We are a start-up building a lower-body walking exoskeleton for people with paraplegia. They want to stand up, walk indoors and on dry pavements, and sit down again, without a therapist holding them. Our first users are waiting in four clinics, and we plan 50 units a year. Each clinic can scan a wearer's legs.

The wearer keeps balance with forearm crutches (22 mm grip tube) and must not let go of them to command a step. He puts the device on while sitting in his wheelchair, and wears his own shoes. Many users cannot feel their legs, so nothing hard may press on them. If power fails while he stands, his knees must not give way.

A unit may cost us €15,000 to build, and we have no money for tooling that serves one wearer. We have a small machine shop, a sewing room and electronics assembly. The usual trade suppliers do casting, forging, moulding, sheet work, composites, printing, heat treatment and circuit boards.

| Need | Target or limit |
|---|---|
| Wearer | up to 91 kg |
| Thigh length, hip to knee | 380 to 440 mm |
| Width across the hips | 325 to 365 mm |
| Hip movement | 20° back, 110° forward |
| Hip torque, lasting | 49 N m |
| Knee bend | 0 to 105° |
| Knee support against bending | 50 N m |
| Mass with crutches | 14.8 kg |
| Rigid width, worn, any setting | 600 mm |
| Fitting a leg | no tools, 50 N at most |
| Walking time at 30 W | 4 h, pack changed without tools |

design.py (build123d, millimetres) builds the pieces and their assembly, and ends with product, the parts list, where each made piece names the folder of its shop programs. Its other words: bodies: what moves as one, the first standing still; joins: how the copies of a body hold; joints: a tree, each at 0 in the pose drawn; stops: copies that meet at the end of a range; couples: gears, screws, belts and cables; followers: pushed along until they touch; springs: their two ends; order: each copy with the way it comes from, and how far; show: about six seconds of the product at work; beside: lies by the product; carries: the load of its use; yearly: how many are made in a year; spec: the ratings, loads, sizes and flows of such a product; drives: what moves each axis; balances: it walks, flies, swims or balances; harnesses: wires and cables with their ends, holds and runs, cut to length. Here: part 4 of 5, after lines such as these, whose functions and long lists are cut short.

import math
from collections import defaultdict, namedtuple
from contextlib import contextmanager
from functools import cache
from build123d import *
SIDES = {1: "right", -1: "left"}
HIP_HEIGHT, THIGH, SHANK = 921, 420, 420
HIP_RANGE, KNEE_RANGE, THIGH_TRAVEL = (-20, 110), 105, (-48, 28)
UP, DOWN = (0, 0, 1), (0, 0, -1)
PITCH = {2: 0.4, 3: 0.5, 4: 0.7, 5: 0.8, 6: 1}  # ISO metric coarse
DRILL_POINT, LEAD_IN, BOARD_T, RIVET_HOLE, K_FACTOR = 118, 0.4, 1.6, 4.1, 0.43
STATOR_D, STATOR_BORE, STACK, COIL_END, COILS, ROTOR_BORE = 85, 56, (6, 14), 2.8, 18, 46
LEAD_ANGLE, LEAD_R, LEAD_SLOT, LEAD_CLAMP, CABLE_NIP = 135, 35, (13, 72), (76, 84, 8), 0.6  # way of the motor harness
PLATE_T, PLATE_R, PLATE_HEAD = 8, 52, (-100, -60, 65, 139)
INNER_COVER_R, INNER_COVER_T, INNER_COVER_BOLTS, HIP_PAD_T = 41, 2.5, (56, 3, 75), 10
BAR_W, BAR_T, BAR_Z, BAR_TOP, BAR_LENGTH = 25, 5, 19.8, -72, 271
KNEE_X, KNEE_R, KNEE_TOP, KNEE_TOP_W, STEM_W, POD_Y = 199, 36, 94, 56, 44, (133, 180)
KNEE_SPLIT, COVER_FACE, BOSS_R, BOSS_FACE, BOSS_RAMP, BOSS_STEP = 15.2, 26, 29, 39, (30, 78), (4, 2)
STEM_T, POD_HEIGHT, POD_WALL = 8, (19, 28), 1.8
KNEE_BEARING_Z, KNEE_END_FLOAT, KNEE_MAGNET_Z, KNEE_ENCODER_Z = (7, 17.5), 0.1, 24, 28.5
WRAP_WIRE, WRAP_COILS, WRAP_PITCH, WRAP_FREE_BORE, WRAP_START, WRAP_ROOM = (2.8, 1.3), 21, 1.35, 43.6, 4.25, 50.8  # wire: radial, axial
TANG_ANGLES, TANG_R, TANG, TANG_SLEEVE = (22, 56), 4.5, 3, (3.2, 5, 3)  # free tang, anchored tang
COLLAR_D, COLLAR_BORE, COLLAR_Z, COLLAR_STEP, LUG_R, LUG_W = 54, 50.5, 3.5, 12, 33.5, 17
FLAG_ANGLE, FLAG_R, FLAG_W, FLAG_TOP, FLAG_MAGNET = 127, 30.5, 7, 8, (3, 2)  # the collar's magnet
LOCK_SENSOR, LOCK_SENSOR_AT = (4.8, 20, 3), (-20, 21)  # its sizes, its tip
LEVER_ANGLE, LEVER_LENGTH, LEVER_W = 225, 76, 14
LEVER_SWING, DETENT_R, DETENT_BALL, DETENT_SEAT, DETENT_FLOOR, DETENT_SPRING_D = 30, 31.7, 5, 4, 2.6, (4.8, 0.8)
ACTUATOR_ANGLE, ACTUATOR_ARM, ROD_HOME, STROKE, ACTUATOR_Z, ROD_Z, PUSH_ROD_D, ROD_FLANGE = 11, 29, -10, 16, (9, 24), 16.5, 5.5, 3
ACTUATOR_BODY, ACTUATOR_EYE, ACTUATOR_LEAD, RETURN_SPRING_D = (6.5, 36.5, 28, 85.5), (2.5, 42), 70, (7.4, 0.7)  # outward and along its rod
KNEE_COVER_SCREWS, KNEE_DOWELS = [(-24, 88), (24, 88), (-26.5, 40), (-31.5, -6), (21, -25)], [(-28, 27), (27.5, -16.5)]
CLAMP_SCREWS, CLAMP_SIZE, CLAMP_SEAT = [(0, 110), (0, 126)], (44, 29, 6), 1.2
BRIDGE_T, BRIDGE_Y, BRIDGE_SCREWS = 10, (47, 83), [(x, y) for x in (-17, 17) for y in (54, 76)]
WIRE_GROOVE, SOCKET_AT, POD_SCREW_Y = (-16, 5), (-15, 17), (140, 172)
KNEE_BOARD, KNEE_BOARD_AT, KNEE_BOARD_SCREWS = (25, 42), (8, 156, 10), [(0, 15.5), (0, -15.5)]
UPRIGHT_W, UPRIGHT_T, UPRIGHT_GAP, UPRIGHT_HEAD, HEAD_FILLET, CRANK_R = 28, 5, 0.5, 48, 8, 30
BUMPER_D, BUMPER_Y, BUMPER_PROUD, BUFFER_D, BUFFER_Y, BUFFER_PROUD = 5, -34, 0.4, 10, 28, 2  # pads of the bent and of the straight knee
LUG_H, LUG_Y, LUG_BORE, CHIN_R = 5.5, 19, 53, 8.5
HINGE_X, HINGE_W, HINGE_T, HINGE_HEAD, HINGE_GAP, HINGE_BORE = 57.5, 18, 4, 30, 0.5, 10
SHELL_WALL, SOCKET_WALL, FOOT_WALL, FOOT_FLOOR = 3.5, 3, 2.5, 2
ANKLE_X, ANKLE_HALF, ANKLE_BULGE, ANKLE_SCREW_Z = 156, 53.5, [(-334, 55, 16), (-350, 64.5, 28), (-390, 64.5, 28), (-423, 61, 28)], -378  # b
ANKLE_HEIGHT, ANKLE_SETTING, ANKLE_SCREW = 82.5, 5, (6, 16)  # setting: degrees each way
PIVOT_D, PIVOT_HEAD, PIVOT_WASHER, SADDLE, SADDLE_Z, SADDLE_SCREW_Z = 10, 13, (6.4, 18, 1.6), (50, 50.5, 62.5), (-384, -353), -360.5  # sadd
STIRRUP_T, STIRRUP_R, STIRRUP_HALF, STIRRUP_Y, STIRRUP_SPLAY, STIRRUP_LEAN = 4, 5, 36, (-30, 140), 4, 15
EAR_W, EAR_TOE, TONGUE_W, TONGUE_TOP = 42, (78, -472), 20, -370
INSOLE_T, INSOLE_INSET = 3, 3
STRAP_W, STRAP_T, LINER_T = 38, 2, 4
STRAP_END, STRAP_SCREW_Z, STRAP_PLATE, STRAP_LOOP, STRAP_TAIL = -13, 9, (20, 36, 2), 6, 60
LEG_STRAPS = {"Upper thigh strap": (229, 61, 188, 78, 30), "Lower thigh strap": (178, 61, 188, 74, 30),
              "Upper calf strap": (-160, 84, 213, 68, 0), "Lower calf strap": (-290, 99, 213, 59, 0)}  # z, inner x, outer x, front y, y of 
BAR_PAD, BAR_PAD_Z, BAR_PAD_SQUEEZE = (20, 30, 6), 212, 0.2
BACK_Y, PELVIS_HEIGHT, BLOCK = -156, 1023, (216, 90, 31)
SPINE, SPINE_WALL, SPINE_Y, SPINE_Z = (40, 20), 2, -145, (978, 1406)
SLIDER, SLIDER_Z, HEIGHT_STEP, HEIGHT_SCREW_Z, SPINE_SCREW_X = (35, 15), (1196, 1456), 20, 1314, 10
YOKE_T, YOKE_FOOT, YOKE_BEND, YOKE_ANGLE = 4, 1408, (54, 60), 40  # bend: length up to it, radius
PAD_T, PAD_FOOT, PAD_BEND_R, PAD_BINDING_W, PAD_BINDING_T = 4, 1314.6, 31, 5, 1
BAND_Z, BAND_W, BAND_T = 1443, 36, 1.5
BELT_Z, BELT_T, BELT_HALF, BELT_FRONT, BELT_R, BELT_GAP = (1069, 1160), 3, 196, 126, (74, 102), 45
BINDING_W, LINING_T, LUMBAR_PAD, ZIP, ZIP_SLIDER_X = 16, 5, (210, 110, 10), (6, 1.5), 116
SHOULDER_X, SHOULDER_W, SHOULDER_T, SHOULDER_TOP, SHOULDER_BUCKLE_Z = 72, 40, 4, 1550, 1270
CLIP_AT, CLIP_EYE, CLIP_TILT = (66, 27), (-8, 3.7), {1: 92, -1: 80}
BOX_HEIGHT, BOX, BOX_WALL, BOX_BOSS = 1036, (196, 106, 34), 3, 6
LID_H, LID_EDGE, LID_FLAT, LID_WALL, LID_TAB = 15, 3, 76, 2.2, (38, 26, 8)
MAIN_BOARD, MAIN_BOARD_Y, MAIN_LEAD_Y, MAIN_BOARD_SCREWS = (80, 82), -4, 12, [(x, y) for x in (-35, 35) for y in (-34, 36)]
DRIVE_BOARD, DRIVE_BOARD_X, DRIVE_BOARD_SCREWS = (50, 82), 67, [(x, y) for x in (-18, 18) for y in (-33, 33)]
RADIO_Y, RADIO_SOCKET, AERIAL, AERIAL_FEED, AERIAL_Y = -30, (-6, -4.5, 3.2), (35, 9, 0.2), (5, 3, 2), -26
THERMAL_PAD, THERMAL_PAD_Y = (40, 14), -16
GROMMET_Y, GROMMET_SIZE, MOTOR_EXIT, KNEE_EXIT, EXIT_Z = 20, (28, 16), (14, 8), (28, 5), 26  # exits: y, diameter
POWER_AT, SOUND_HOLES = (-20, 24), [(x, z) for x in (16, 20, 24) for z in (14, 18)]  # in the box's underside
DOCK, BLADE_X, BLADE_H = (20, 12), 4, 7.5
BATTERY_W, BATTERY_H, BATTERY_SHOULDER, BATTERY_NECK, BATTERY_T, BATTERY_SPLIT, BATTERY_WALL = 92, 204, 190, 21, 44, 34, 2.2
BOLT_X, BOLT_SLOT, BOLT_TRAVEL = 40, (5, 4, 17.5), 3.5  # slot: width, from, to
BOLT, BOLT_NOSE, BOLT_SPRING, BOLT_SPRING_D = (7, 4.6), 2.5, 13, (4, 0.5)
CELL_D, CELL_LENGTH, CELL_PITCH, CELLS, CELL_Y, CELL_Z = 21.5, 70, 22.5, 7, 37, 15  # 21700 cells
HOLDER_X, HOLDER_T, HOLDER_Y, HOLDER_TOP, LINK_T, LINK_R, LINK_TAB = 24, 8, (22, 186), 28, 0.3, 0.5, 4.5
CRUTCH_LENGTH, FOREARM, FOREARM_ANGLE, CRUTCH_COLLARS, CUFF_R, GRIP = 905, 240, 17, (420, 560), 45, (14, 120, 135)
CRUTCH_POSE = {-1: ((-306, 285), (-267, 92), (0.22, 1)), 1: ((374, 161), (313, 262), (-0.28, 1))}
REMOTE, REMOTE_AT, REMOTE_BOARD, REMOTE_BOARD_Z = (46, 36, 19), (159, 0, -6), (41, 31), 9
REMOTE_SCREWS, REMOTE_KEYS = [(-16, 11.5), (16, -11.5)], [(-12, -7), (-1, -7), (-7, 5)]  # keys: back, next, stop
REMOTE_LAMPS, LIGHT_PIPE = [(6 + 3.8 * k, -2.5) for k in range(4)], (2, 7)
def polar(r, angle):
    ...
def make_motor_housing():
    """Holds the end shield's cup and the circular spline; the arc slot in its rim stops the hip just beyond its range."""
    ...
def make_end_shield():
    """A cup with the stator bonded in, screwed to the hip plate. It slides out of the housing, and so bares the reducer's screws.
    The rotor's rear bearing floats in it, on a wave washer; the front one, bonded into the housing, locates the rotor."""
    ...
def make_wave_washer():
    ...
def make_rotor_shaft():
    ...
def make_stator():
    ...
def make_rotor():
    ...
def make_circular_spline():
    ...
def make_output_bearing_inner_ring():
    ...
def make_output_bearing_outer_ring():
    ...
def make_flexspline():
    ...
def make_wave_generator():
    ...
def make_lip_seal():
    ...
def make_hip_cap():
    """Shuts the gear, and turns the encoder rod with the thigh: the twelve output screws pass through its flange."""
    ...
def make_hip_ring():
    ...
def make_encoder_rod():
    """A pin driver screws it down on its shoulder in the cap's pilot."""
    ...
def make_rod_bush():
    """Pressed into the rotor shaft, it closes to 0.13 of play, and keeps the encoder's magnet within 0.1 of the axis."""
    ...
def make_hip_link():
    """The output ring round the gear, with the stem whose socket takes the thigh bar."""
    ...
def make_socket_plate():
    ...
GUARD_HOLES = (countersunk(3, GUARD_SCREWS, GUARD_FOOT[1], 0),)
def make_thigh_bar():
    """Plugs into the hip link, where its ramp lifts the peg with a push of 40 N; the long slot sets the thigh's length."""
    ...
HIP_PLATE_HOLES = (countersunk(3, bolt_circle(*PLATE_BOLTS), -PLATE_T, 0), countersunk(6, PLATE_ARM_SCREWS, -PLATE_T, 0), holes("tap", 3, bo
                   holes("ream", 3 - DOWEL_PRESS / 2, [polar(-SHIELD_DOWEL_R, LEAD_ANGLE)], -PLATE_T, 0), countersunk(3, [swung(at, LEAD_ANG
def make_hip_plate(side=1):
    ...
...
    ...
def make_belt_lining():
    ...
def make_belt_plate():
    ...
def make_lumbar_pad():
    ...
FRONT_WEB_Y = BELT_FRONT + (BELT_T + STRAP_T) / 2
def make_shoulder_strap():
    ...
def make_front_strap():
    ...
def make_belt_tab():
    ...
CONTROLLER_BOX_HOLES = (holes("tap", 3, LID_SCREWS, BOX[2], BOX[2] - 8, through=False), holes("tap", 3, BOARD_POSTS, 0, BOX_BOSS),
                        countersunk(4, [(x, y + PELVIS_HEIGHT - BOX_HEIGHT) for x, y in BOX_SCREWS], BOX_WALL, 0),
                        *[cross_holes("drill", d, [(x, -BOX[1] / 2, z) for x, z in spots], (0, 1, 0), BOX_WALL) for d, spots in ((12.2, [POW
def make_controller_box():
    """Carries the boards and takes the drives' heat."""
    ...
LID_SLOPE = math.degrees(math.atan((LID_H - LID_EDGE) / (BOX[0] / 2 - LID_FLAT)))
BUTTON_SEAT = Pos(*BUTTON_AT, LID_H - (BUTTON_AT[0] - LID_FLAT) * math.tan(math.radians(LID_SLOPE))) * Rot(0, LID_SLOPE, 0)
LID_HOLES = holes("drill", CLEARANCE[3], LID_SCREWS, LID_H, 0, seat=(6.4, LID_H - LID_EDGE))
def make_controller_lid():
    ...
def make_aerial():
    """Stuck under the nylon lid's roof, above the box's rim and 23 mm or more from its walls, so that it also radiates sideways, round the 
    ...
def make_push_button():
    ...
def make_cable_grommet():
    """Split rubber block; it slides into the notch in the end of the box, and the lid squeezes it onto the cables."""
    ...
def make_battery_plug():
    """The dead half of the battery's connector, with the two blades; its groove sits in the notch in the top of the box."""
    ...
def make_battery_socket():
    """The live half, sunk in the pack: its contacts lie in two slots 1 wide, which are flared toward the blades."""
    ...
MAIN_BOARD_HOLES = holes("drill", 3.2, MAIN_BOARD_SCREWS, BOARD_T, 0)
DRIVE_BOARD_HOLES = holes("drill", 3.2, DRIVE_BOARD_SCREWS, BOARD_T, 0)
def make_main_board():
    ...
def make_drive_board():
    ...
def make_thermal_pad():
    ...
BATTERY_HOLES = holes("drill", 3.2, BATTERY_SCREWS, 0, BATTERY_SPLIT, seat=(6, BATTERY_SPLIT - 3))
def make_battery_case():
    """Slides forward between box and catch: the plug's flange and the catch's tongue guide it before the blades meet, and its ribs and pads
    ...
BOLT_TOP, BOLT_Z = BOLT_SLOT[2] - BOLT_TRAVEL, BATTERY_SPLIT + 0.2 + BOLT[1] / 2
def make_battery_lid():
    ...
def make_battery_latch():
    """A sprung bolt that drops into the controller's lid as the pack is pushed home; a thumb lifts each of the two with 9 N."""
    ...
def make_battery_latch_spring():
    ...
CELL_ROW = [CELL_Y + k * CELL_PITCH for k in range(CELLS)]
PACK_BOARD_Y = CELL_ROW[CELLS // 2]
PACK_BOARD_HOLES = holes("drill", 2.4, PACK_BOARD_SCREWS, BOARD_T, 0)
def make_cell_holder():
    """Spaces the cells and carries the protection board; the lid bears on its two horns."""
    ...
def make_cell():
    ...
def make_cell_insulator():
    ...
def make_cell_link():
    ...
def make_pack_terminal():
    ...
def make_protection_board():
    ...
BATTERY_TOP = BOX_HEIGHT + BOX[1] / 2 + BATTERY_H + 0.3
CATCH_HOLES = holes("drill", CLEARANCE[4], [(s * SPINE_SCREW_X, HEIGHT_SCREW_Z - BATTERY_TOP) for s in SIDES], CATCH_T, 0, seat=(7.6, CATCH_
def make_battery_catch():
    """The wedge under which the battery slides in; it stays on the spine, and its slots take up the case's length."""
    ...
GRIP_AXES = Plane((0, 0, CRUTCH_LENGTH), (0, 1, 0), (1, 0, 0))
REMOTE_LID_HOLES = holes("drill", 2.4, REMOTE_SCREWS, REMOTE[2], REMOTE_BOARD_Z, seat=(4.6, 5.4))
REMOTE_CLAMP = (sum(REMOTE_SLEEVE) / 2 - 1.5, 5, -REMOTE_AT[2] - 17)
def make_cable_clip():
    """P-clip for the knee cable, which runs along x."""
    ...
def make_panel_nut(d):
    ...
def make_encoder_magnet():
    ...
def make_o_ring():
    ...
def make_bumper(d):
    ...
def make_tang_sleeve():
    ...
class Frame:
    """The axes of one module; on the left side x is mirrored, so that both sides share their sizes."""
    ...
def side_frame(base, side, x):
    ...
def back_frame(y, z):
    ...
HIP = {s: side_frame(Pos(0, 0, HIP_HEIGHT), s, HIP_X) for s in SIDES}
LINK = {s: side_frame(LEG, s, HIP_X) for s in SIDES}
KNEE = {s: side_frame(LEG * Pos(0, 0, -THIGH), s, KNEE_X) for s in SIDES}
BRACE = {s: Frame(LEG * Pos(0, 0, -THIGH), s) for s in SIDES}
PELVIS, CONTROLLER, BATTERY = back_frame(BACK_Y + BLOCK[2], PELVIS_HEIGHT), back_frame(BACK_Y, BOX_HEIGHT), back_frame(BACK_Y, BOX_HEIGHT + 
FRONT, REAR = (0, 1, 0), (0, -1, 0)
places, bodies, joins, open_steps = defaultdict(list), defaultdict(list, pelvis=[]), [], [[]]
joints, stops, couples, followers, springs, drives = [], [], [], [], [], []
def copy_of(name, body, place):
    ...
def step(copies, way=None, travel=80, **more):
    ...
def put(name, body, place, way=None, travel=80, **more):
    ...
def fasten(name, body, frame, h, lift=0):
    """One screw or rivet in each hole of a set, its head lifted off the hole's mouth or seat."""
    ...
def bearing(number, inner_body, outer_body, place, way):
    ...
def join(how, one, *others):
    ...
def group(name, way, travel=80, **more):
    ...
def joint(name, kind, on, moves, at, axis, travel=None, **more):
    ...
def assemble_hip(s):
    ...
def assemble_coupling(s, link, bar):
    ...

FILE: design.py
def assemble_knee(s):
    side, knee = SIDES[s], KNEE[s]
    thigh, shank, collar, pusher, hand = f"{side} thigh", f"{side} shank", f"{side} release collar", f"{side} actuator rod", side.title()
    lever, detent, outer, inner = f"{side} release lever", f"{side} detent", knee.way(*UP), knee.way(*DOWN)
    housing = put(f"{hand} knee housing", thigh, knee.at())
    buffers = [join("glue", put("Buffer", thigh, knee.at(*at, -LUG_H), inner), housing) for at in BUFFERS]
    bumper = join("glue", put("Bumper", thigh, knee.at(*BUMPER_AT, -LUG_H), inner), housing)
    join("press", housing, *step([copy_of("Dowel 3x8", thigh, knee.at(*at, KNEE_SPLIT - 5)) for at in KNEE_DOWELS], outer))
    handle = put(f"{hand} release lever", lever, knee.at(), outer)
    ball_at = polar(DETENT_R, LEVER_ANGLE)
    ball_spring = put("Detent spring", lever, knee.at(*ball_at, DETENT_FLOOR), outer)
    ball = put("Detent ball", detent, knee.at(*ball_at, BALL_Z), outer)
    with group(collar, outer):
        release = put(f"{hand} release collar", collar, knee.at())
        join("glue", put("Flag magnet", collar, knee.at(*polar(FLAG_R, FLAG_ANGLE), FLAG_TOP - FLAG_MAGNET[1]), outer), release)
    wrap = Frame(knee.at(z=WRAP_START, turn=TANG_ANGLES[0]), s)
    anchor = Frame(knee.at(z=WRAP_START + WRAP_PITCH * (WRAP_TURNS + TANG_R / WRAP_R / math.tau), turn=TANG_ANGLES[1]), s)
    twisted = {"lead": 40 * s, "at": knee.point()}  # turned the way it slips, the spring opens over a drum's chamfer
    with group(f"{side} knee brake", outer):
        drum = put("Shank drum", shank, knee.at())
        join("press", put("Drum bush", shank, knee.at(z=DRUM_BUSH_Z), outer), drum)
        shaft = join("press", put("Knee shaft", shank, knee.at(), outer), drum)
        join("press", bearing(6800, shank, thigh, knee.at(z=KNEE_BEARING_Z[0]), outer)[0], shaft)
        put("Bearing spacer", shank, knee.at(), outer)
        with group(f"{side} thigh drum", outer, 30, **twisted):
            put("Thigh drum", thigh, knee.at())
            spring = put(f"{hand} wrap spring", thigh, wrap.at(), inner, 30, **twisted)
            join("glue", put("Tang sleeve", thigh, anchor.along((TANG_TIP, TANG_R, 0), (-1, 0, 0)), anchor.way(1, 0, 0), 20), spring)
        join("press", bearing(6800, shank, thigh, knee.at(z=KNEE_BEARING_Z[1]), outer)[0], shaft)
        screw = join("glue", put("Magnet screw", shank, knee.at(z=KNEE_SHAFT_END), outer), shaft)  # thread lock
        join("glue", put("Encoder magnet", shank, knee.at(z=KNEE_MAGNET_Z), outer), screw)
        put("Encoder board", thigh, knee.at(z=KNEE_ENCODER_Z), outer)
        fasten("Cap screw M2x5", thigh, Frame(knee.at(z=KNEE_ENCODER_Z)), ENCODER_BOARD_HOLES)
    line = Frame(knee.at(turn=ACTUATOR_ANGLE), s)
    with group(f"{side} actuator", outer):
        rod, ahead = Plane(line.point(ACTUATOR_ARM, ROD_HOME, ROD_Z), outer, line.way(*FRONT)).location, line.way(*REAR)
        actuator = step([copy_of(f"{hand} release actuator", thigh, line.at()), copy_of("Actuator rod", pusher, rod)])
        return_spring = put("Return spring", thigh, rod * Pos(0, 0, ROD_FLANGE), ahead)
        rod_end = join("glue", put("Rod end", pusher, rod, ahead), actuator[1])  # thread lock
        pin = join("press", put("Dowel 3x10", pusher, line.at(ACTUATOR_ARM, ROD_HOME, ACTUATOR_Z[0]), inner), rod_end)
    put("Button screw M3x8", thigh, line.at(*ACTUATOR_EYE, ACTUATOR_Z[0] + 4), outer)
    join("glue", put("Lock sensor", thigh, knee.at(*LOCK_SENSOR_AT, ACTUATOR_Z[0]), outer), housing)
    cover = put(f"{hand} knee cover", thigh, knee.at(), outer)
    fasten("Button screw M3x12", thigh, knee, KNEE_COVER_HOLES[1])
    fasten("Button screw M3x16", thigh, knee, KNEE_COVER_HOLES[0])
    board = Frame(knee.at(*KNEE_BOARD_AT, turn=90 - 90 * s))
    put("Knee board", thigh, board.at(), outer)
    fasten("Cap screw M2x5", thigh, board, KNEE_BOARD_HOLES)
    with group(f"{side} knee pod", outer, 40):
        pod = put(f"{hand} knee pod", thigh, knee.at())
        socket = put("Knee socket", thigh, knee.along((SOCKET_AT[0], POD_Y[1] + 1, SOCKET_AT[1]), (0, 1, 0)), knee.way(0, 1, 0))
        put("Socket nut", thigh, knee.along((SOCKET_AT[0], POD_Y[1] - 1.5, SOCKET_AT[1]), (0, -1, 0)), path=[knee.way(0, -11, 0), knee.way(0, 0, -40)])
    for h in KNEE_HOUSING_HOLES[-2:]:
        fasten("Button screw M3x6", thigh, knee, h, POD_WALL)

    bar = put("Thigh bar", f"{side} thigh bar", LINK[s].at(z=BAR_Z), inner)
    guard = Frame(LINK[s].at(z=BAR_Z + BAR_T))
    put("Latch guard", f"{side} thigh bar", guard.at(), outer)
    fasten("Countersunk screw M3x6", f"{side} thigh bar", guard, GUARD_HOLES[0])
    clamp = put("Thigh clamp", thigh, knee.at(z=BAR_SEAT - BAR_T - CLAMP_SIZE[2]), inner)
    clamp_screws = fasten("Button screw M5x20", thigh, knee, KNEE_HOUSING_HOLES[2], -CLAMP_SEAT)
    upright = assemble_brace(s)

    joint(f"{side} thigh length", "slide", f"{side} thigh bar", thigh, knee.point(*CLAMP_SCREWS[0], BAR_SEAT - BAR_T / 2), knee.way(0, -1, 0), THIGH_TRAVEL, lifted=True, holds_by=[clamp, bar])
    joint(f"{side} knee", "hinge", thigh, shank, knee.point(z=KNEE_BEARING_Z[1]), [-1, 0, 0], (0, KNEE_RANGE), lifted=True, holds_by=[spring, drum])
    joint(f"{side} knee release", "slide", thigh, pusher, line.point(ACTUATOR_ARM, ACTUATOR_BODY[2], ROD_Z), line.way(0, 1, 0), (0, STROKE))
    joint(collar, "hinge", thigh, collar, knee.point(z=COLLAR_STEP), [1, 0, 0], (0, RELEASE_ANGLE))
    joint(lever, "hinge", thigh, lever, knee.point(z=COLLAR_Z - 1), [1, 0, 0], (0, LEVER_SWING), holds_by=[ball, cover])
    joint(detent, "slide", lever, detent, knee.point(*ball_at, BALL_Z), inner, (0, BALL_Z + DETENT_BALL / 2 - KNEE_SPLIT))
    followers.extend([{"joint": collar, "between": [release, pin, handle], "toward": -1}, {"joint": detent, "between": [ball, cover], "toward": -1}])
    springs.extend([{"copy": spring, "from": [thigh, anchor.point(TANG_TIP, TANG_R)], "to": [collar, wrap.point(TANG_TIP, -TANG_R)]},
                    {"copy": return_spring, "from": [thigh, line.point(ACTUATOR_ARM, ACTUATOR_BODY[2], ROD_Z)], "to": [pusher, line.point(ACTUATOR_ARM, ACTUATOR_BODY[2] - RETURN_SPRING, ROD_Z)]},
                    {"copy": ball_spring, "from": [lever, knee.point(*ball_at, DETENT_FLOOR)], "to": [detent, knee.point(*ball_at, DETENT_FLOOR + DETENT_SPRING)]}])
    stops.extend({"joint": lever, "at": end, "between": [handle, housing]} for end in (0, LEVER_SWING))
    stops.extend({"joint": f"{side} knee", "at": end, "between": [upright, pad]} for end, pad in zip((0, 0, KNEE_RANGE), (*buffers, bumper)))
    stops.extend({"joint": f"{side} thigh length", "at": end, "between": [bar, screw]} for end, screw in zip(THIGH_TRAVEL, clamp_screws[::-1]))
    drives.append({"joint": f"{side} knee release", "by": actuator, "rated": 30, "peak": 60, "speed": 80})
    return bar


def ankle_frame(s, way):
    """Axes on the outer (1) or inner (-1) side of an ankle: y up from the knee, z away from the ankle's middle."""
    return Frame(side_frame(BRACE[s].at(ANKLE_X), s * way, 0).location)


def assemble_foot(s, bars, saddle):
    side, brace = SIDES[s], BRACE[s]
    shank, foot, sole, bed = f"{side} shank", f"{side} foot", brace.location * sole_place(s), STIRRUP_T + FOOT_FLOOR
    laid = lambda z, t: sole * Pos(0, 0, z + t / 2) * Rot(0, 90 - 90 * s, 0) * Pos(0, 0, -t / 2)
    with group(foot, brace.way(*DOWN)):
        stirrup = put("Stirrup", foot, sole)
        foot_shell = join("glue", put(f"{side.title()} foot shell", foot, sole, UP, 150), stirrup)
        join("glue", put("Insole", foot, laid(bed, INSOLE_T), UP, 150), foot_shell, put("Toe pad", foot, laid(0, bed), DOWN, 30))
    backed_off = {}
    for way, flank, bar in zip(SIDES, ("outer", "inner"), bars):
        ankle, ear = ankle_frame(s, way), ANKLE_HALF + STIRRUP_T
        join("press", put("Ankle pivot", shank, ankle.at(0, -SHANK, ANKLE_HALF - UPRIGHT_T), ankle.way(*DOWN), 30), bar)
        put("Ankle washer", shank, ankle.at(0, -SHANK, ear), ankle.way(*UP), 30)
        put("Button screw M6x10", shank, ankle.at(0, -SHANK, ear + PIVOT_WASHER[2]), ankle.way(*UP), 30)
        for out, end in ((s * way, "front"), (-s * way, "rear")):
            name, at = f"{side} {flank} {end} ankle screw", (out * (TONGUE_W / 2 + ANKLE_SCREW[1]), ANKLE_SCREW_Z, ANKLE_SCREW_REACH)
            screw, backed_off[name] = put("Set screw M6x16", name, ankle.along(at, (out, 0, 0)), ankle.way(out, 0, 0), 35), 4 * 360
            joint(name, "screw", shank, name, ankle.point(*at), ankle.way(out, 0, 0), (0, backed_off[name]), pitch=PITCH[ANKLE_SCREW[0]])
    joint(f"{side} ankle setting", "hinge", shank, foot, brace.point(ANKLE_X + ANKLE_HALF, 0, -SHANK), [1, 0, 0], (-ANKLE_SETTING, ANKLE_SETTING), lifted=True, after=backed_off, holds_by=[screw, stirrup])
    stops.extend({"joint": f"{side} ankle setting", "at": end, "between": [stirrup, saddle]} for end in (-ANKLE_SETTING, ANKLE_SETTING))


def assemble_brace(s):
    side, knee, brace = SIDES[s], KNEE[s], BRACE[s]
    thigh, shank, hand = f"{side} thigh", f"{side} shank", side.title()
    inner, front, bars = knee.way(*DOWN), brace.way(*FRONT), Frame(knee.at(z=-KNEE_X))

    def dress(shell_copy, body, liner, straps):
        *_, middle, axis = liner_size(liner)
        up = Vector(brace.way(*axis))
        join("glue", put(liner, body, Plane(brace.point(*middle), Vector(front).cross(up), up).location, front, 130), shell_copy)
        for name in straps:
            z, x0, x1, y, anchor = LEG_STRAPS[name]
            with group(f"{side} {name.lower()}", front, 100):
                threaded = [put("Strap buckle", body, brace.at((x0 + x1) / 2, y, z))]
                if body == shank:
                    shin, behind = brace.at((x0 + x1) / 2, y - SHIN_FRONT, z), brace.way(*REAR)
                    threaded.append(join("glue", put("Shin shell", body, shin, behind), *[put("Shin pad", body, shin * Rot(0, 90 - 90 * way, 0), behind) for way in SIDES]))
                halves = [put(name, body, brace.at((x0 + x1) / 2, 0, z) * Rot(0, 90 - 90 * way, 0), in_place="threaded") for way in SIDES]
                for piece in threaded:
                    join("tie", piece, *halves)
            for x, way in ((x0, -1), (x1, 1)):
                out = brace.way(way, 0, 0)
                put("Strap plate", body, Plane(brace.point(x + way * STRAP_T, anchor, z), front, out).location, out, 4)
                for at in strap_holes(name, way).at:
                    length = 10 if body == thigh else 16 if abs(on_bar(way, at[2])[0].X - x) > 6 else 12
                    fasten(f"Button screw M4x{length}", body, brace, strap_holes(name, way)._replace(at=[at]), STRAP_T + STRAP_PLATE[2])

    def lower(name, way):
        ankle = ankle_frame(s, way)
        with group(f"{side} {name.lower()}", None, path=[brace.way(-33 * way, 0, 0), brace.way(0, 100, 0)]):
            bar = put(name, shank, bars.at())
            block = put("Ankle saddle", shank, ankle.at(), ankle.way(*UP), 30)
            fasten("Countersunk screw M5x14", shank, ankle, SADDLE_HOLES[0])
        return bar, block

    with group(f"{side} calf brace", inner, 60):
        calf_shell = put(f"{hand} calf shell", shank, brace.at())
        (upright, saddle), (hinge_bar, _) = lower("Shank upright", 1), lower("Lower hinge bar", -1)
        for h in CALF_SHELL_HOLES:
            fasten("Button screw M5x8", shank, brace, h)
        assemble_foot(s, (upright, hinge_bar), saddle)
        dress(calf_shell, shank, "Calf liner", CALF_STRAPS)
    fasten("Countersunk screw M3x10", shank, bars, SHANK_UPRIGHT_HOLES[0])
    put("Bar bridge", thigh, knee.at(z=-BRIDGE_T), inner, 30)
    upper = Frame(knee.at(z=THIGH_UPRIGHT_X - KNEE_X))
    with group(f"{side} thigh brace", inner, 60):
        thigh_shell = put(f"{hand} thigh shell", thigh, brace.at())
        join("press", thigh_shell, *[insert for name in THIGH_STRAPS for way in SIDES for insert in fasten("Insert M4x6", thigh, brace, strap_holes(name, way))])
        with group(f"{side} upper hinge bar", brace.way(*DOWN), 90):
            cheek = Frame(bars.at(z=HINGE_X - HINGE_T))
            put("Upper hinge bar", thigh, bars.at(z=HINGE_X))
            put("Hinge cheek", thigh, cheek.at(), inner)
            fasten("Rivet 4x8", thigh, cheek, CHEEK_HOLES[0])
        fasten("Rivet 4x10", thigh, brace, HINGE_RIVETS)
        put("Thigh upright", thigh, upper.at(), path=[brace.way(-25, 0, 0), brace.way(0, 100, 0)])
        fasten("Button screw M5x8", thigh, brace, THIGH_SHELL_HOLES)
        dress(thigh_shell, thigh, "Thigh liner", THIGH_STRAPS)
        join("glue", put("Bar pad", thigh, bars.at(0, BAR_PAD_Z, BAR_PAD_X), knee.way(*UP), 30), thigh_shell)
    fasten("Countersunk screw M4x20", thigh, upper, THIGH_UPRIGHT_HOLES[0])
    put("Hinge washer", shank, knee.at(z=HINGE_X + HINGE_T - KNEE_X), front)
    put("Hinge bush", shank, knee.at(z=HINGE_X - KNEE_X), inner)
    hinge_screw = put("Button screw M5x10", shank, knee.along((0, 0, HINGE_X - KNEE_X + HINGE_BUSH[0][0][1]), DOWN), inner)
    join("glue", hinge_screw, hinge_bar)  # thread lock
    return upright


def assemble_battery():
    f = BATTERY
    case = put("Battery case", "battery", f.at())
    with group("cell pack", REAR):
        holders = step([copy_of("Cell holder", "battery", f.at(s * HOLDER_X)) for s in SIDES])
        cells = step([copy_of("Cell", "battery", f.along((0, y, CELL_Z), ((-1) ** k, 0, 0))) for k, y in enumerate(CELL_ROW)], (1, 0, 0))
        for k, (cell, y) in enumerate(zip(cells, CELL_ROW)):
            plus = ((-1) ** k, 0, 0)
            join("glue", put("Cell insulator", "battery", f.along((0, y, CELL_Z), plus) * Pos(0, 0, CELL_LENGTH / 2 - 0.5), plus, 20), cell)
        on_holders = Frame(f.at(0, PACK_BOARD_Y, HOLDER_TOP))
        board = put("Protection board", "battery", on_holders.at(), REAR)
        fasten("Tapping screw 2.2x6.5", "battery", on_holders, PACK_BOARD_HOLES)
        for k in range(-1, CELLS):
            end, pair = 1 - 2 * (k % 2), range(max(k, 0), min(k + 2, CELLS))
            place = f.at(end * (CELL_LENGTH / 2 + LINK_T), sum(CELL_ROW[i] for i in pair) / len(pair), CELL_Z, turn=90 + 90 * end) * Plane.YZ.location
            link = put("Cell link" if len(pair) == 2 else "Pack terminal", "battery", place, (end, 0, 0))
            join("weld", link, *(cells[i] for i in pair)), join("solder", link, board)
    for holder in holders:
        join("glue", holder, *cells)
    put("Battery socket", "battery", f.at(z=BATTERY_SPLIT), REAR)
    latches = {f"{side} battery latch": s * BOLT_X for s, side in SIDES.items()}
    with group("battery lid", REAR):
        lid = put("Battery lid", "battery", f.at())
        for name, x in latches.items():
            bolt = put("Battery latch", name, f.at(x, 0, BOLT_Z), FRONT)
            spring = put("Battery latch spring", "battery", f.along((x, BOLT_TOP, BOLT_Z), (0, 1, 0)), FRONT)
            joint(name, "slide", "battery", name, f.point(x, BOLT_TOP / 2, BOLT_Z), list(UP), (0, BOLT_TRAVEL))
            springs.append({"copy": spring, "from": ["battery", f.point(x, BOLT_TOP + BOLT_SPRING, BOLT_Z)], "to": [name, f.point(x, BOLT_TOP, BOLT_Z)]})
            stops.extend({"joint": name, "at": end, "between": [bolt, lid]} for end in (0, BOLT_TRAVEL))
    fasten("Tapping screw 2.9x9.5", "battery", f, BATTERY_HOLES)
    joint("battery", "slide", "pelvis", "battery", f.point(0, BATTERY_H / 2, CELL_Z), list(REAR), (0, BOX[2] + LID_H + 10),
          comes_out=True, after=dict.fromkeys(latches, BOLT_TRAVEL), holds_by=[bolt, "Controller lid-1"])
    stops.append({"joint": "battery", "at": 0, "between": [case, "Spine tube-1"]})


def assemble_controller():
    f = CONTROLLER
    box = put("Controller box", "pelvis", f.at(), REAR)
    fasten("Countersunk screw M4x12", "pelvis", f, CONTROLLER_BOX_HOLES[2])
    main = Frame(f.at(0, MAIN_BOARD_Y, BOX_BOSS))
    put("Main board", "pelvis", main.at(), REAR)
    fasten("Button screw M3x6", "pelvis", main, MAIN_BOARD_HOLES)
    for s in SIDES:
        join("glue", put("Thermal pad", "pelvis", f.at(s * DRIVE_BOARD_X, THERMAL_PAD_Y, BOX_WALL), REAR), box)
        drive = Frame(f.at(s * DRIVE_BOARD_X, 0, BOX_BOSS))
        put("Drive board", "pelvis", drive.at(), REAR)
        fasten("Button screw M3x6", "pelvis", drive, DRIVE_BOARD_HOLES)
        put("Cable grommet", "pelvis", f.at(s * (BOX[0] - BOX_WALL) / 2, GROMMET_Y, BOX[2]), REAR)
        put("Cable clip", "pelvis", CLIP[s].at(), CLIP[s].way(*UP), 30)
        put("Button screw M3x8", "pelvis", CLIP[s].at(z=1.5), CLIP[s].way(*UP), 30)
    put("Power button", "pelvis", POWER.at(), DOWN, 30)
    put("Button nut", "pelvis", POWER.along((0, 0, -BOX_WALL), DOWN), path=[[0, 0, 15], [0, -40, 0]])
    put("Battery plug", "pelvis", BATTERY.at(z=BOX[2]), REAR)
    for s in SIDES:
        cover = Frame(HIP[s].at(z=-PLATE_T, turn=LEAD_ANGLE - 90))
        hip_cover = put("Hip inner cover", "pelvis", cover.at(), cover.way(*DOWN))
        fasten("Countersunk screw M3x10", "pelvis", cover, INNER_COVER_HOLES)
        join("glue", put("Hip pad", "pelvis", cover.at(z=-INNER_COVER_T - HIP_PAD_T), cover.way(*DOWN), 30), hip_cover)  # hook-and-loop tape


def close_controller():
    with group("controller lid", REAR):
        lid = put("Controller lid", "pelvis", LID.at())
        join("glue", put("Aerial", "pelvis", LID.at(0, AERIAL_Y, LID_H - LID_WALL), FRONT), lid)
        put("Stop button", "pelvis", BUTTON.at(), BUTTON.way(*UP))
        put("Button nut", "pelvis", BUTTON.along((0, 0, -LID_WALL * math.cos(math.radians(LID_SLOPE))), DOWN), BUTTON.way(*DOWN))
    fasten("Cap screw M3x10", "pelvis", LID, LID_HOLES)

def assemble_harness():
    """Yoke, pads, belt and shoulder straps."""
    on_slider = back_frame(SPINE_REAR + SPINE_WALL - YOKE_T / 2, YOKE_FOOT)
    yoke = put("Yoke", "pelvis", on_slider.at(), REAR)
    fasten("Countersunk screw M4x12", "pelvis", on_slider, YOKE_HOLES[0])
    with group("back pad", FRONT):
        pad = put("Back pad", "pelvis", back_frame(SPINE_FRONT + PAD_T / 2, PAD_FOOT).at())
        join("sew", pad, *[put(f"{side.title()} pad binding", "pelvis", back_frame(SPINE_FRONT - PAD_BINDING_T / 2, PAD_FOOT).at(), REAR) for side in SIDES.values()])
    join("glue", pad, yoke)  # hook-and-loop tape
    join("sew", put("Yoke band", "pelvis", Pos(0, 0, BAND_Z), REAR), pad)
    join("glue", put("Lumbar pad", "pelvis", PELVIS.at(0, (BLOCK[1] - LUMBAR_PAD[1]) / 2, -LUMBAR_PAD[2]), FRONT, 250), "Pelvic block-1")  # hook-and-loop tape
    waist = sum(BELT_Z) / 2
    with group("waist belt", FRONT):
        belt = put("Waist belt", "pelvis", Pos(0, 0, waist))
        for s in SIDES:
            seam = Pos(0, 0, BELT_Z[1] - BINDING_W / 2) * Rot(0, 90 - 90 * s, 0)
            join("sew", put("Belt binding", "pelvis", seam, UP), belt, put("Belt zip", "pelvis", seam, UP))
            join("glue", put("Belt lining", "pelvis", Pos(0, 0, waist) * Rot(0, 90 - 90 * s, 0), UP, 100), belt)
        join("clamp", put("Zip slider", "pelvis", back_frame(ZIP_Y + ZIP[1] / 2, BELT_Z[1] - BINDING_W / 2).at(ZIP_SLIDER_X), REAR), "Belt zip-1")
        with group("belt buckle", FRONT):
            buckle = put("Strap buckle", "pelvis", Pos(0, FRONT_WEB_Y, waist))
            tabs = [put("Belt tab", "pelvis", Pos(0, FRONT_WEB_Y, waist) * Rot(0, 90 - 90 * s, 0), in_place="threaded") for s in SIDES]
        join("tie", buckle, *tabs), join("sew", belt, *tabs)
    plate = back_frame(SPINE_FRONT + BELT_T + 1.5, waist)
    put("Belt plate", "pelvis", plate.at(), FRONT)
    fasten("Button screw M4x12", "pelvis", plate, BELT_PLATE_HOLES[0])
    for s in SIDES:
        with group(f"{SIDES[s]} shoulder strap", FRONT):
            place = Pos(s * SHOULDER_X, FRONT_WEB_Y, SHOULDER_BUCKLE_Z) * Rot(0, 90, 0)
            buckle = put("Shoulder buckle", "pelvis", place)
            upper = put("Shoulder strap", "pelvis", Pos(s * SHOULDER_X, 0, 0) * Plane.YZ.location, UP, 20)
            lower = put("Front strap", "pelvis", place, in_place="threaded")
        join("sew", upper, pad, buckle), join("sew", lower, belt), join("tie", buckle, lower)


def assemble_crutch(s):
    tip, grip, way = (Vector(v) for v in CRUTCH_POSE[s])
    up = (grip - tip + Vector(0, 0, math.sqrt(CRUTCH_LENGTH ** 2 - (grip - tip).length ** 2))).normalized()
    f, body = Frame(Plane(tip + Vector(0, 0, 8 * math.hypot(up.X, up.Y) - 0.5), way - up * way.dot(up), up).location), "pelvis"
    forward, first = f.way(1, 0, 0), len(bodies[body])
    with group(f"{SIDES[s]} crutch", (s, 0, 0)):
        tube = put("Crutch", body, f.at())
        join("press", put("Crutch tip", body, f.at(), f.way(*DOWN)), tube)
        join("press", put("Crutch grip", body, f.at() * GRIP_AXES.location, forward, 130), tube)
        join("glue", put("Crutch reflector", body, f.at() * GRIP_AXES.location, f.way(-1, 0, 0)), tube)
        if s > 0:
            remote, above = Frame(f.at(z=CRUTCH_LENGTH) * Pos(*REMOTE_AT)), f.way(*UP)
            with group("button unit", forward):
                case = put("Remote case", body, remote.at())
                with group("button unit board", above):
                    board = put("Remote board", body, remote.at(z=REMOTE_BOARD_Z))
                    join("solder", board, *step([copy_of("Tactile switch", body, remote.at(*at, REMOTE_BOARD_Z + BOARD_T)) for at in REMOTE_KEYS], above))
                lid = put("Remote lid", body, remote.at(), above)
                join("glue", lid, *step([copy_of("Light pipe", body, remote.at(*at, REMOTE[2] - LIGHT_PIPE[1])) for at in REMOTE_LAMPS], above))
                fasten("Tapping screw 2.2x9.5", body, remote, REMOTE_LID_HOLES)
            put("Tapping screw 2.9x13", body, remote.along(REMOTE_CLAMP, FRONT), remote.way(*FRONT))
            join("clamp", case, tube)
    return bodies[body][first:]


LID = Frame(CONTROLLER.at(z=BOX[2]))
BUTTON, POWER = Frame(LID.at() * BUTTON_SEAT), Frame(CONTROLLER.at(POWER_AT[0], -BOX[1] / 2, POWER_AT[1]) * Plane.XZ.location)
CLIP = {s: Frame(Plane((s * CLIP_SEAT.X, CLIP_SEAT.Y, PELVIS_HEIGHT + CLIP_AT[1]), (-ARM_NORMAL.Y, s * ARM_NORMAL.X, 0), (s * ARM_NORMAL.X, ARM_NORMAL.Y, 0)).location * Rot(0, 0, -s * CLIP_TILT[s]), s) for s in SIDES}

put("Pelvic block", "pelvis", PELVIS.at())
put("Spine tube", "pelvis", Pos(0, SPINE_Y, SPINE_Z[0]), REAR)
put("Spine foot", "pelvis", Pos(0, SPINE_FRONT - SPINE_WALL - SLIDER[1] / 2, SPINE_FOOT_Z), DOWN, 180)
fasten("Countersunk screw M6x25", "pelvis", PELVIS, PELVIC_BLOCK_HOLES[1])
put("Spine slider", "pelvis", Pos(0, SPINE_REAR + SPINE_WALL + SLIDER[1] / 2, SLIDER_Z[0]), UP, 220)
fasten("Countersunk screw M3x10", "pelvis", Frame(Pos(0, SPINE_Y, SPINE_Z[0])), SPINE_TUBE_HOLES[3])
step([copy_of("Pelvic arm", "pelvis", Pos(0, 0, PELVIS_HEIGHT) * Rot(0, 90 - 90 * s, 0)) for s in SIDES], REAR, 110)
fasten("Cap screw M6x16", "pelvis", PELVIS, PELVIC_BLOCK_HOLES[0])
fasten("Width pin", "pelvis", PELVIS, PELVIC_BLOCK_HOLES[3])
hip_links = {}
for s in SIDES:
    with group(f"{SIDES[s]} hip drive", FRONT):
        hip_links[s] = assemble_hip(s)
    fasten("Countersunk screw M6x16", "pelvis", HIP[s], HIP_PLATE_HOLES[1])
assemble_controller()
put("Battery catch", "pelvis", back_frame(SPINE_REAR, BATTERY_TOP).at(), REAR, 30)
fasten("Cap screw M4x16", "pelvis", back_frame(SPINE_REAR, BATTERY_TOP), CATCH_HOLES)
with group("battery", REAR):
    assemble_battery()
close_controller()
assemble_harness()
for s in SIDES:
    with group(f"{SIDES[s]} leg", KNEE[s].way(0, -1, 0)):
        thigh_bar = assemble_knee(s)
    assemble_coupling(s, hip_links[s], thigh_bar)
    with group(f"{SIDES[s]} knee plug", KNEE[s].way(*FRONT), 15):
        in_socket = KNEE[s].along((SOCKET_AT[0], POD_Y[1] + 2.5, SOCKET_AT[1]), FRONT)
        join("press", put("Knee plug", f"{SIDES[s]} thigh", in_socket), put("Plug boot", f"{SIDES[s]} thigh", in_socket, KNEE[s].way(*FRONT), 20))
crutches = [copy for s in SIDES for copy in assemble_crutch(s)]


# ======== Wiring, inside ========
# Rails: 25.2 V from seven cells in series (5 Ah), 1.2 A in walking and 14.8 A at most, fused at 15 A in the pack and on the main board, in wire for 16 A. The pack slides off by hand and is charged at its socket.
#   VM, held to 7 A a hip and 0.4 A a knee: each side is fused at 10 A, in wire for 12 A, and switched on the main board. The stop button opens both switches, and so cuts hips and knees;
#     the controller senses it, the drives short their windings, and the return springs lock both knees. A watchdog and the crutch's stop key open the same switches.
#     A lost radio link does not: the controller ends the step and holds the wearer standing.
#   The phases carry 7 A without end, and 14 A for two seconds at up to half speed; each is measured both ways. Braking charges the pack, or heats the windings when it is full.
#   +12V of each knee: a 1 A converter of its own on that side's VM, fused; the knee draws 0.6 A, and 0.9 A at its actuator's current limit.
#   VLOGIC, fused at 1 A and switched by the power button: feeds the 3.3 V converter on the main board and the 12 V converter on each drive board. Without it VM is off too.
# Hip motor, its Hall sensors and the hip encoder (in a screened cable whose drain wire shares the GND contact at the drive): drive board J2, J4 and J5, by the braided hip harness.
# Release actuator, knee encoder and lock sensor: knee board J2. Without power the return spring alone drives the actuator home with 7 N or more, and the wrap spring adds 11 N.
#   No step begins unless the stance knee's lock sensor reads locked.
# Drive boards and knee boards talk to the main board on one CAN bus; the crutch's button unit does so by radio. Its lamps show mode and charge, and the main board beeps.
SUPPLY_PINS, BUS_PINS, DRIVE_BUS_PINS = "VM GND", "+12V GND CANH CANL", "VLOGIC GND CANH CANL"
PHASE_PINS, HALL_PINS, ENCODER_PINS, ACTUATOR_PINS, LOCK_PINS = "U V W", "+12V GND HALL_U HALL_V HALL_W", "+3V3 GND CS SCK MISO MOSI", "+12V GND SERVO", "+3V3 GND LOCKED"
COLOURS = "red", "black", "yellow", "green", "blue", "white"
KNEE_LOOP = {1: (560, [(180, -132, 1010), (175, -135, 940), (150, -150, 850), (114, -160, 769), (138, -130, 700), (180, -85, 740), (208, -50, 772)]),
             -1: (640, [(-195, -125, 980), (-245, -120, 865), (-305, -100, 715), (-283, -85, 650), (-250, -62, 712), (-235, -42, 765)])}
SOCKET_LOOP = {1: [(-10, 148, 16), (-16, 142, 15), (-19, 154, 17)], -1: [(-17, 146, 14), (-14, 150, 19), (-6, 154, 19), (-13, 160, 18)]}
harnesses = []


def wires(nets, start, end, size, amps=0.05, first=1, colours=COLOURS):
    """One wire for each pin, pin to pin; first: the pin at which they begin in the start's housing."""
    return [[net, f"{start}.{k + first}", f"{end}.{k + 1}", f"{size} {colours[k]}", amps] for k, net in enumerate(nets.split())]


def cores(nets, amps):
    """A cable's cores, pin to pin; the first two carry the supply."""
    return [[net, str(k + 1), str(k + 1), COLOURS[k], amps if k < 2 else 0.05] for k, net in enumerate(nets.split())]


def socket_on(board, ref, **more):
    return {"board": board, "ref": ref, **more}


def wire_ends(on, by, frame, at, out, row, pitch, **more):
    return {"on": on, "by": by, "at": frame.point(*at), "out": frame.way(*out), "row": frame.way(*row), "pitch": pitch, **more}


def hold(frame, at, along, **more):
    return {"at": frame.point(*at), "along": frame.way(*along), **more}


def led(frame, *points):
    return [frame.point(*p) for p in points]


def harness(name, after, ends, runs, holds=(), **conductors):
    harnesses.append({"name": name.capitalize(), "after": after, "ends": ends, "holds": dict(holds), "runs": runs, **conductors})


def wire_supply():
    z, across = BOX[2] - DOCK[1] / 2, (1, 0, 0)
    pack = lambda minus: [[minus, "board.1", "dock.1", "AWG14 silicone black", 14.8], ["PACK", "board.2", "dock.2", "AWG14 silicone red", 14.8]]
    harness("pack leads", "Battery socket-1", {"board": socket_on("Protection board-1", "J1", out=BATTERY.way(0, -0.6, 0.8)), "dock": wire_ends("Battery socket-1", "solder", BATTERY, (0, 13, z), (0, 1, 0), across, 6)},
            [["board", 42, *led(BATTERY, (0, 36, 37)), "dock"]], wires=pack("PACK_MINUS"))
    harness("battery lead", "Battery plug-1", {"board": socket_on("Main board-1", "J1"), "dock": wire_ends("Battery plug-1", "solder", BATTERY, (0, -9, z), (0, -1, 0), across, 6)},
            [["board", 46, "dock"]], wires=pack("GND"))
    harness("stop button lead", "Battery plug-1", {"board": socket_on("Main board-1", "J8"), "button": wire_ends("Stop button-1", "solder", BUTTON, (0, 0, -17), DOWN, (0, 1, 0), 4)},
            [["board", 125, *led(CONTROLLER, (25, -22, 30), (50, -22, 22)), "button"]], wires=wires("STOP_A STOP_B", "board", "button", "AWG26 PTFE"))
    harness("power button lead", "Battery plug-1", {"board": socket_on("Main board-1", "J9"), "button": wire_ends("Power button-1", "solder", POWER, (0, 0, -17), DOWN, (1, 0, 0), 4)},
            [["board", 60, "button"]], wires=wires("FUSED VLOGIC", "board", "button", "AWG26 silicone", 0.3))
    x, y, top = RADIO_SOCKET
    ends = {"radio": {"on": "Main board-1", "by": "U.FL", "at": CONTROLLER.point(x, MAIN_BOARD_Y + RADIO_Y + y, BOX_BOSS + BOARD_T + top), "out": list(REAR), "exit": list(across)},
            "aerial": wire_ends("Aerial-1", "lead", LID, (AERIAL_FEED[0] / 2, AERIAL_Y, LID_H - LID_WALL - 1.2), across, FRONT, 1)}
    harness("aerial lead", "Battery plug-1", ends, [["radio", 100, *led(CONTROLLER, (34, -36, 28)), "aerial"]], cables=[{"kind": "1.13 coax", "d": 1.13, "from": "radio", "to": "aerial"}])


def wire_hip(s, n):
    """The harness has the slack for the arm's widest setting between box and clamp."""
    side, box, drive = SIDES[s], Frame(CONTROLLER.location, s), f"Drive board-{n}"
    harness(f"{side} motor supply", drive, {"main": socket_on("Main board-1", f"J{1 + n}", keyed="label"), "drive": socket_on(drive, "J1")}, [["main", 62 - 10 * s, "drive"]],
            wires=wires(f"VM_{side.upper()}>VM GND", "main", "drive", "AWG16 silicone", 7))
    harness(f"{side} drive bus", drive, {"main": socket_on("Main board-1", f"J{3 + n}", keyed="label"), "drive": socket_on(drive, "J3")}, [{"via": ["main", 60, "drive"], "cover": "twisted"}],
            wires=wires(DRIVE_BUS_PINS, "main", "drive", "AWG26 silicone", 0.1))
    slot, stator, coil = Frame(HIP[s].at(turn=LEAD_ANGLE - 90)), f"Stator-{n}", STACK[0] - COIL_END
    ends = {"phases": socket_on(drive, "J2"), "halls": socket_on(drive, "J4"), "angle": socket_on(drive, "J5"), "encoder": socket_on(f"Encoder board-{n}", "J1"),
            "motor": wire_ends(stator, "lead", slot, (0, LEAD_R, coil), DOWN, (1, 0, 0), 1)}
    holds = {"grommet": hold(box, ((BOX[0] - BOX_WALL) / 2, MOTOR_EXIT[0], EXIT_Z), (1, 0, 0), by=f"Cable grommet-{n}"),
             "clamp": hold(slot, (0, sum(LEAD_CLAMP[:2]) / 2, -PLATE_T - LEAD_CLAMP[2] / 2), (0, -1, 0), by=f"Hip inner cover-{n}", after=f"Hip inner cover-{n}")}
    runs = [["phases", 42, "grommet"], ["halls", 40, "grommet"], ["angle", 38, "grommet"],
            {"via": ["grommet", 200, [s * 138, -176, 1034], [s * 148, -130, 1016], "clamp"], "cover": "braid"}, ["clamp", 55, "motor"], ["clamp", 88, *led(slot, (0, LEAD_R, -14)), "encoder"]]
    harness(f"{side} hip harness", f"Cable grommet-{n}", ends, runs, holds,
            wires=wires(PHASE_PINS, "motor", "phases", "AWG16 silicone", 7, colours=["black"] * 3)
            + wires(HALL_PINS, "motor", "halls", "AWG26 PTFE", first=4),
            cables=[{"kind": "6x0.05 PTFE screened cable", "d": 2.8, "from": "encoder", "to": "angle", "cores": cores(ENCODER_PINS, 0.05)}])


def wire_knee(s, n):
    """The cable has the slack for the arm's widest setting between box and clip."""
    side, box, knee, board = SIDES[s], Frame(CONTROLLER.location, s), KNEE[s], f"Knee board-{n}"
    (x, z), (length, loop) = SOCKET_AT, KNEE_LOOP[s]
    ends = {"main": socket_on("Main board-1", f"J{5 + n}", keyed="label"),
            "plug": {"on": f"Knee socket-{n}", "drawn": f"Knee plug-{n}", "by": "push-pull 4", "at": knee.point(x, POD_Y[1] + 36.5, z), "out": knee.way(0, 1, 0), "after": f"Knee plug-{n}"}}
    holds = {"grommet": hold(box, ((BOX[0] - BOX_WALL) / 2, KNEE_EXIT[0], EXIT_Z), (1, 0, 0), by=f"Cable grommet-{n}"), "clip": hold(CLIP[s], (0, *CLIP_EYE), (1, 0, 0), by=f"Cable clip-{n}")}
    harness(f"{side} knee cable", f"Cable clip-{n}", ends, [["main", 95, "grommet", 140, [s * 150, -142, 1078], "clip", length, *map(list, loop), "plug"]], holds,
            cables=[{"kind": "4x0.14 silicone robot cable", "d": KNEE_EXIT[1], "from": "main", "to": "plug", "cores": cores(f"+12V_{side.upper()}>{BUS_PINS}", 0.6)}])
    harness(f"{side} knee socket lead", board, {"board": socket_on(board, "J1"), "socket": wire_ends(f"Knee socket-{n}", "solder", knee, (x, POD_Y[1] - 12, z), (0, -1, 0), (1, 0, 0), 1.2)},
            [["board", 50, *led(knee, *SOCKET_LOOP[s]), "socket"]], wires=wires(BUS_PINS, "board", "socket", "AWG30 silicone", 0.6))
    line = Frame(knee.at(turn=ACTUATOR_ANGLE), s)
    ends = {"board": socket_on(board, "J2", after=board), "encoder": socket_on(f"Encoder board-{n + 2}", "J1", after=f"Encoder board-{n + 2}"),
            "actuator": wire_ends(f"{side.title()} release actuator-1", "lead", line, (ACTUATOR_BODY[0], ACTUATOR_LEAD, 12), (-1, 0, 0), UP, 1),
            "lock": wire_ends(f"Lock sensor-{n}", "lead", knee, (LOCK_SENSOR_AT[0], LOCK_SENSOR_AT[1] + LOCK_SENSOR[1], ACTUATOR_Z[0] + LOCK_SENSOR[2] / 2), FRONT, (1, 0, 0), 1, after=f"Lock sensor-{n}")}
    holds = {"groove": hold(knee, (WIRE_GROOVE[0], 86, ACTUATOR_Z[0] + 1.9), (0, 1, 0), by="glue", on=f"{side.title()} knee housing-1")}
    runs = [["board", 76 - 4 * s, *led(knee, (WIRE_GROOVE[0], POD_Y[0], 11.5)), "groove"], ["groove", 24, "actuator"], ["groove", 44, "lock"],
            ["groove", 105, *led(knee, (-15, 68, 17), (-8, 54, 23), (-6, 43, 27), (-2, 32, 32), (0, 20, 35.8)), "encoder"]]
    harness(f"{side} knee harness", f"Actuator rod-{n}", ends, runs, holds,
            wires=wires(ENCODER_PINS, "board", "encoder", "AWG30 silicone") + wires(ACTUATOR_PINS, "board", "actuator", "AWG30 silicone", 0.5, first=7)
            + wires(LOCK_PINS, "board", "lock", "AWG30 silicone", first=10))


wire_supply()
for n, s in enumerate(SIDES, 1):
    wire_hip(s, n)
    wire_knee(s, n)

if __name__ == "__main__":
    assembly = Compound(children=[
        places["Pelvic block"][0] * make_pelvic_block(),  # Pelvic block-1
        places["Spine tube"][0] * make_spine_tube(),  # Spine tube-1
        places["Spine foot"][0] * make_spine_foot(),  # Spine foot-1
        places["Spine slider"][0] * make_spine_slider(),  # Spine slider-1
        *[place * piece for piece in [make_pelvic_arm()] for place in places["Pelvic arm"]],  # Pelvic arm
        *[place * piece for piece in [make_width_pin()] for place in places["Width pin"]],  # Width pin
        *[place * piece for piece in [make_hip_link()] for place in places["Hip link"]],  # Hip link
        *[place * piece for piece in [make_lip_seal()] for place in places["Lip seal"]],  # Lip seal
        *[place * piece for piece in [make_circular_spline()] for place in places["Circular spline"]],  # Circular spline
        *[place * piece for piece in [make_output_bearing_inner_ring()] for place in places["Output bearing inner ring"]],  # Output bearing inner ring
        *[place * piece for piece in [make_output_bearing_outer_ring()] for place in places["Output bearing outer ring"]],  # Output bearing outer ring
        *[place * piece for piece in [make_flexspline()] for place in places["Flexspline"]],  # Flexspline
        *[place * piece for piece in [make_wave_generator()] for place in places["Wave generator"]],  # Wave generator
        *[place * piece for piece in [make_motor_housing()] for place in places["Motor housing"]],  # Motor housing
        *[place * piece for piece in [make_stator()] for place in places["Stator"]],  # Stator
        *[place * piece for piece in [make_rotor_shaft()] for place in places["Rotor shaft"]],  # Rotor shaft
        *[place * piece for piece in [make_rotor()] for place in places["Rotor"]],  # Rotor
        *[place * piece for piece in [make_rod_bush()] for place in places["Rod bush"]],  # Rod bush
        *[place * piece for piece in [make_wave_washer()] for place in places["Wave washer"]],  # Wave washer
        *[place * piece for piece in [make_end_shield()] for place in places["End shield"]],  # End shield
        *[place * piece for piece in [make_hip_cap()] for place in places["Hip cap"]],  # Hip cap
        *[place * piece for piece in [make_o_ring()] for place in places["O ring"]],  # O ring
        *[place * piece for piece in [make_hip_ring()] for place in places["Hip ring"]],  # Hip ring
        *[place * piece for piece in [make_encoder_rod()] for place in places["Encoder rod"]],  # Encoder rod
        *[place * piece for piece in [make_encoder_magnet()] for place in places["Encoder magnet"]],  # Encoder magnet
        *[place * piece for piece in [make_encoder_board()] for place in places["Encoder board"]],  # Encoder board
        places["Right hip plate"][0] * make_hip_plate(1),  # Right hip plate-1
        *[place * piece for piece in [make_socket_plate()] for place in places["Socket plate"]],  # Socket plate
        places["Left hip plate"][0] * make_hip_plate(-1),  # Left hip plate-1
        places["Controller box"][0] * make_controller_box(),  # Controller box-1
        places["Main board"][0] * make_main_board(),  # Main board-1
        *[place * piece for piece in [make_thermal_pad()] for place in places["Thermal pad"]],  # Thermal pad
        *[place * piece for piece in [make_drive_board()] for place in places["Drive board"]],  # Drive board
        *[place * piece for piece in [make_cable_grommet()] for place in places["Cable grommet"]],  # Cable grommet
        *[place * piece for piece in [make_cable_clip()] for place in places["Cable clip"]],  # Cable clip
        places["Battery socket"][0] * make_battery_socket(),  # Battery socket-1
        *[place * piece for piece in [make_hip_inner_cover()] for place in places["Hip inner cover"]],  # Hip inner cover
        *[place * piece for piece in [make_hip_pad()] for place in places["Hip pad"]],  # Hip pad
        places["Controller lid"][0] * make_controller_lid(),  # Controller lid-1
        places["Aerial"][0] * make_aerial(),  # Aerial-1
        places["Stop button"][0] * make_push_button(),  # Stop button-1
        places["Power button"][0] * make_push_button(),  # Power button-1
        *[place * piece for piece in [make_panel_nut(12)] for place in places["Button nut"]],  # Button nut
        places["Battery case"][0] * make_battery_case(),  # Battery case-1
        *[place * piece for piece in [make_cell_holder()] for place in places["Cell holder"]],  # Cell holder
        *[place * piece for piece in [make_cell()] for place in places["Cell"]],  # Cell
        *[place * piece for piece in [make_cell_insulator()] for place in places["Cell insulator"]],  # Cell insulator
        places["Protection board"][0] * make_protection_board(),  # Protection board-1
        *[place * piece for piece in [make_pack_terminal()] for place in places["Pack terminal"]],  # Pack terminal
        *[place * piece for piece in [make_cell_link()] for place in places["Cell link"]],  # Cell link
        places["Battery plug"][0] * make_battery_plug(),  # Battery plug-1
        places["Battery lid"][0] * make_battery_lid(),  # Battery lid-1
        *[place * piece for piece in [make_battery_latch()] for place in places["Battery latch"]],  # Battery latch
        *[place * piece for piece in [make_battery_latch_spring()] for place in places["Battery latch spring"]],  # Battery latch spring
        places["Battery catch"][0] * make_battery_catch(),  # Battery catch-1
        places["Yoke"][0] * make_yoke(),  # Yoke-1
        places["Back pad"][0] * make_back_pad(),  # Back pad-1
        places["Right pad binding"][0] * make_pad_binding(1),  # Right pad binding-1
        places["Left pad binding"][0] * make_pad_binding(-1),  # Left pad binding-1
        places["Yoke band"][0] * make_yoke_band(),  # Yoke band-1
        places["Lumbar pad"][0] * make_lumbar_pad(),  # Lumbar pad-1
        places["Waist belt"][0] * make_waist_belt(),  # Waist belt-1
        *[place * piece for piece in [make_belt_binding()] for place in places["Belt binding"]],  # Belt binding
        *[place * piece for piece in [make_belt_zip()] for place in places["Belt zip"]],  # Belt zip
        places["Zip slider"][0] * make_zip_slider(),  # Zip slider-1
        *[place * piece for piece in [make_belt_lining()] for place in places["Belt lining"]],  # Belt lining
        *[place * piece for piece in [make_belt_tab()] for place in places["Belt tab"]],  # Belt tab
        *[place * piece for piece in [make_buckle(STRAP_W)] for place in places["Strap buckle"]],  # Strap buckle
        places["Belt plate"][0] * make_belt_plate(),  # Belt plate-1
        *[place * piece for piece in [make_shoulder_strap()] for place in places["Shoulder strap"]],  # Shoulder strap
        *[place * piece for piece in [make_front_strap()] for place in places["Front strap"]],  # Front strap
        *[place * piece for piece in [make_buckle(SHOULDER_W, padded=True)] for place in places["Shoulder buckle"]],  # Shoulder buckle
        places["Right knee housing"][0] * make_knee_housing(1),  # Right knee housing-1
        *[place * piece for piece in [make_bumper(BUMPER_D)] for place in places["Bumper"]],  # Bumper
        *[place * piece for piece in [make_bumper(BUFFER_D)] for place in places["Buffer"]],  # Buffer
        *[place * piece for piece in [make_flag_magnet()] for place in places["Flag magnet"]],  # Flag magnet
        *[place * piece for piece in [make_lock_sensor()] for place in places["Lock sensor"]],  # Lock sensor
        places["Right release lever"][0] * make_release_lever(1),  # Right release lever-1
        *[place * piece for piece in [make_detent_spring()] for place in places["Detent spring"]],  # Detent spring
        *[place * piece for piece in [make_detent_ball()] for place in places["Detent ball"]],  # Detent ball
        places["Right release collar"][0] * make_release_collar(1),  # Right release collar-1
        places["Right release actuator"][0] * make_release_actuator(1),  # Right release actuator-1
        *[place * piece for piece in [make_actuator_rod()] for place in places["Actuator rod"]],  # Actuator rod
        *[place * piece for piece in [make_rod_end()] for place in places["Rod end"]],  # Rod end
        *[place * piece for piece in [make_return_spring()] for place in places["Return spring"]],  # Return spring
        *[place * piece for piece in [make_thigh_drum()] for place in places["Thigh drum"]],  # Thigh drum
        places["Right wrap spring"][0] * make_wrap_spring(1),  # Right wrap spring-1
        *[place * piece for piece in [make_tang_sleeve()] for place in places["Tang sleeve"]],  # Tang sleeve
        *[place * piece for piece in [make_shank_drum()] for place in places["Shank drum"]],  # Shank drum
        *[place * piece for piece in [make_drum_bush()] for place in places["Drum bush"]],  # Drum bush
        *[place * piece for piece in [make_knee_shaft()] for place in places["Knee shaft"]],  # Knee shaft
        *[place * piece for piece in [make_bearing_spacer()] for place in places["Bearing spacer"]],  # Bearing spacer
        *[place * piece for piece in [make_magnet_screw()] for place in places["Magnet screw"]],  # Magnet screw
        places["Right knee cover"][0] * make_knee_cover(1),  # Right knee cover-1
        *[place * piece for piece in [make_knee_board()] for place in places["Knee board"]],  # Knee board
        places["Right knee pod"][0] * make_knee_pod(1),  # Right knee pod-1
        *[place * piece for piece in [make_knee_socket()] for place in places["Knee socket"]],  # Knee socket
        *[place * piece for piece in [make_panel_nut(9)] for place in places["Socket nut"]],  # Socket nut

        *[place * piece for piece in [make_shank_upright()] for place in places["Shank upright"]],  # Shank upright
        *[place * piece for piece in [make_thigh_bar()] for place in places["Thigh bar"]],  # Thigh bar
        *[place * piece for piece in [make_thigh_clamp()] for place in places["Thigh clamp"]],  # Thigh clamp
        *[place * piece for piece in [make_bar_bridge()] for place in places["Bar bridge"]],  # Bar bridge
        *[place * piece for piece in [make_thigh_upright()] for place in places["Thigh upright"]],  # Thigh upright
        places["Right thigh shell"][0] * make_thigh_shell(1),  # Right thigh shell-1
        *[place * piece for piece in [make_upper_hinge_bar()] for place in places["Upper hinge bar"]],  # Upper hinge bar
        *[place * piece for piece in [make_thigh_liner()] for place in places["Thigh liner"]],  # Thigh liner
        *[place * piece for piece in [make_upper_thigh_strap()] for place in places["Upper thigh strap"]],  # Upper thigh strap
        *[place * piece for piece in [make_lower_thigh_strap()] for place in places["Lower thigh strap"]],  # Lower thigh strap
        places["Right calf shell"][0] * make_calf_shell(1),  # Right calf shell-1
        *[place * piece for piece in [make_lower_hinge_bar()] for place in places["Lower hinge bar"]],  # Lower hinge bar
        *[place * piece for piece in [make_stirrup()] for place in places["Stirrup"]],  # Stirrup
        *[place * piece for piece in [make_ankle_saddle()] for place in places["Ankle saddle"]],  # Ankle saddle
        *[place * piece for piece in [make_ankle_pivot()] for place in places["Ankle pivot"]],  # Ankle pivot
        *[place * piece for piece in [make_insole()] for place in places["Insole"]],  # Insole
        *[place * piece for piece in [make_toe_pad()] for place in places["Toe pad"]],  # Toe pad
        *[place * piece for piece in [make_shin_shell()] for place in places["Shin shell"]],  # Shin shell
        *[place * piece for piece in [make_shin_pad()] for place in places["Shin pad"]],  # Shin pad
        *[place * piece for piece in [make_bar_pad()] for place in places["Bar pad"]],  # Bar pad
        places["Right foot shell"][0] * make_foot_shell(1),  # Right foot shell-1
        *[place * piece for piece in [make_calf_liner()] for place in places["Calf liner"]],  # Calf liner
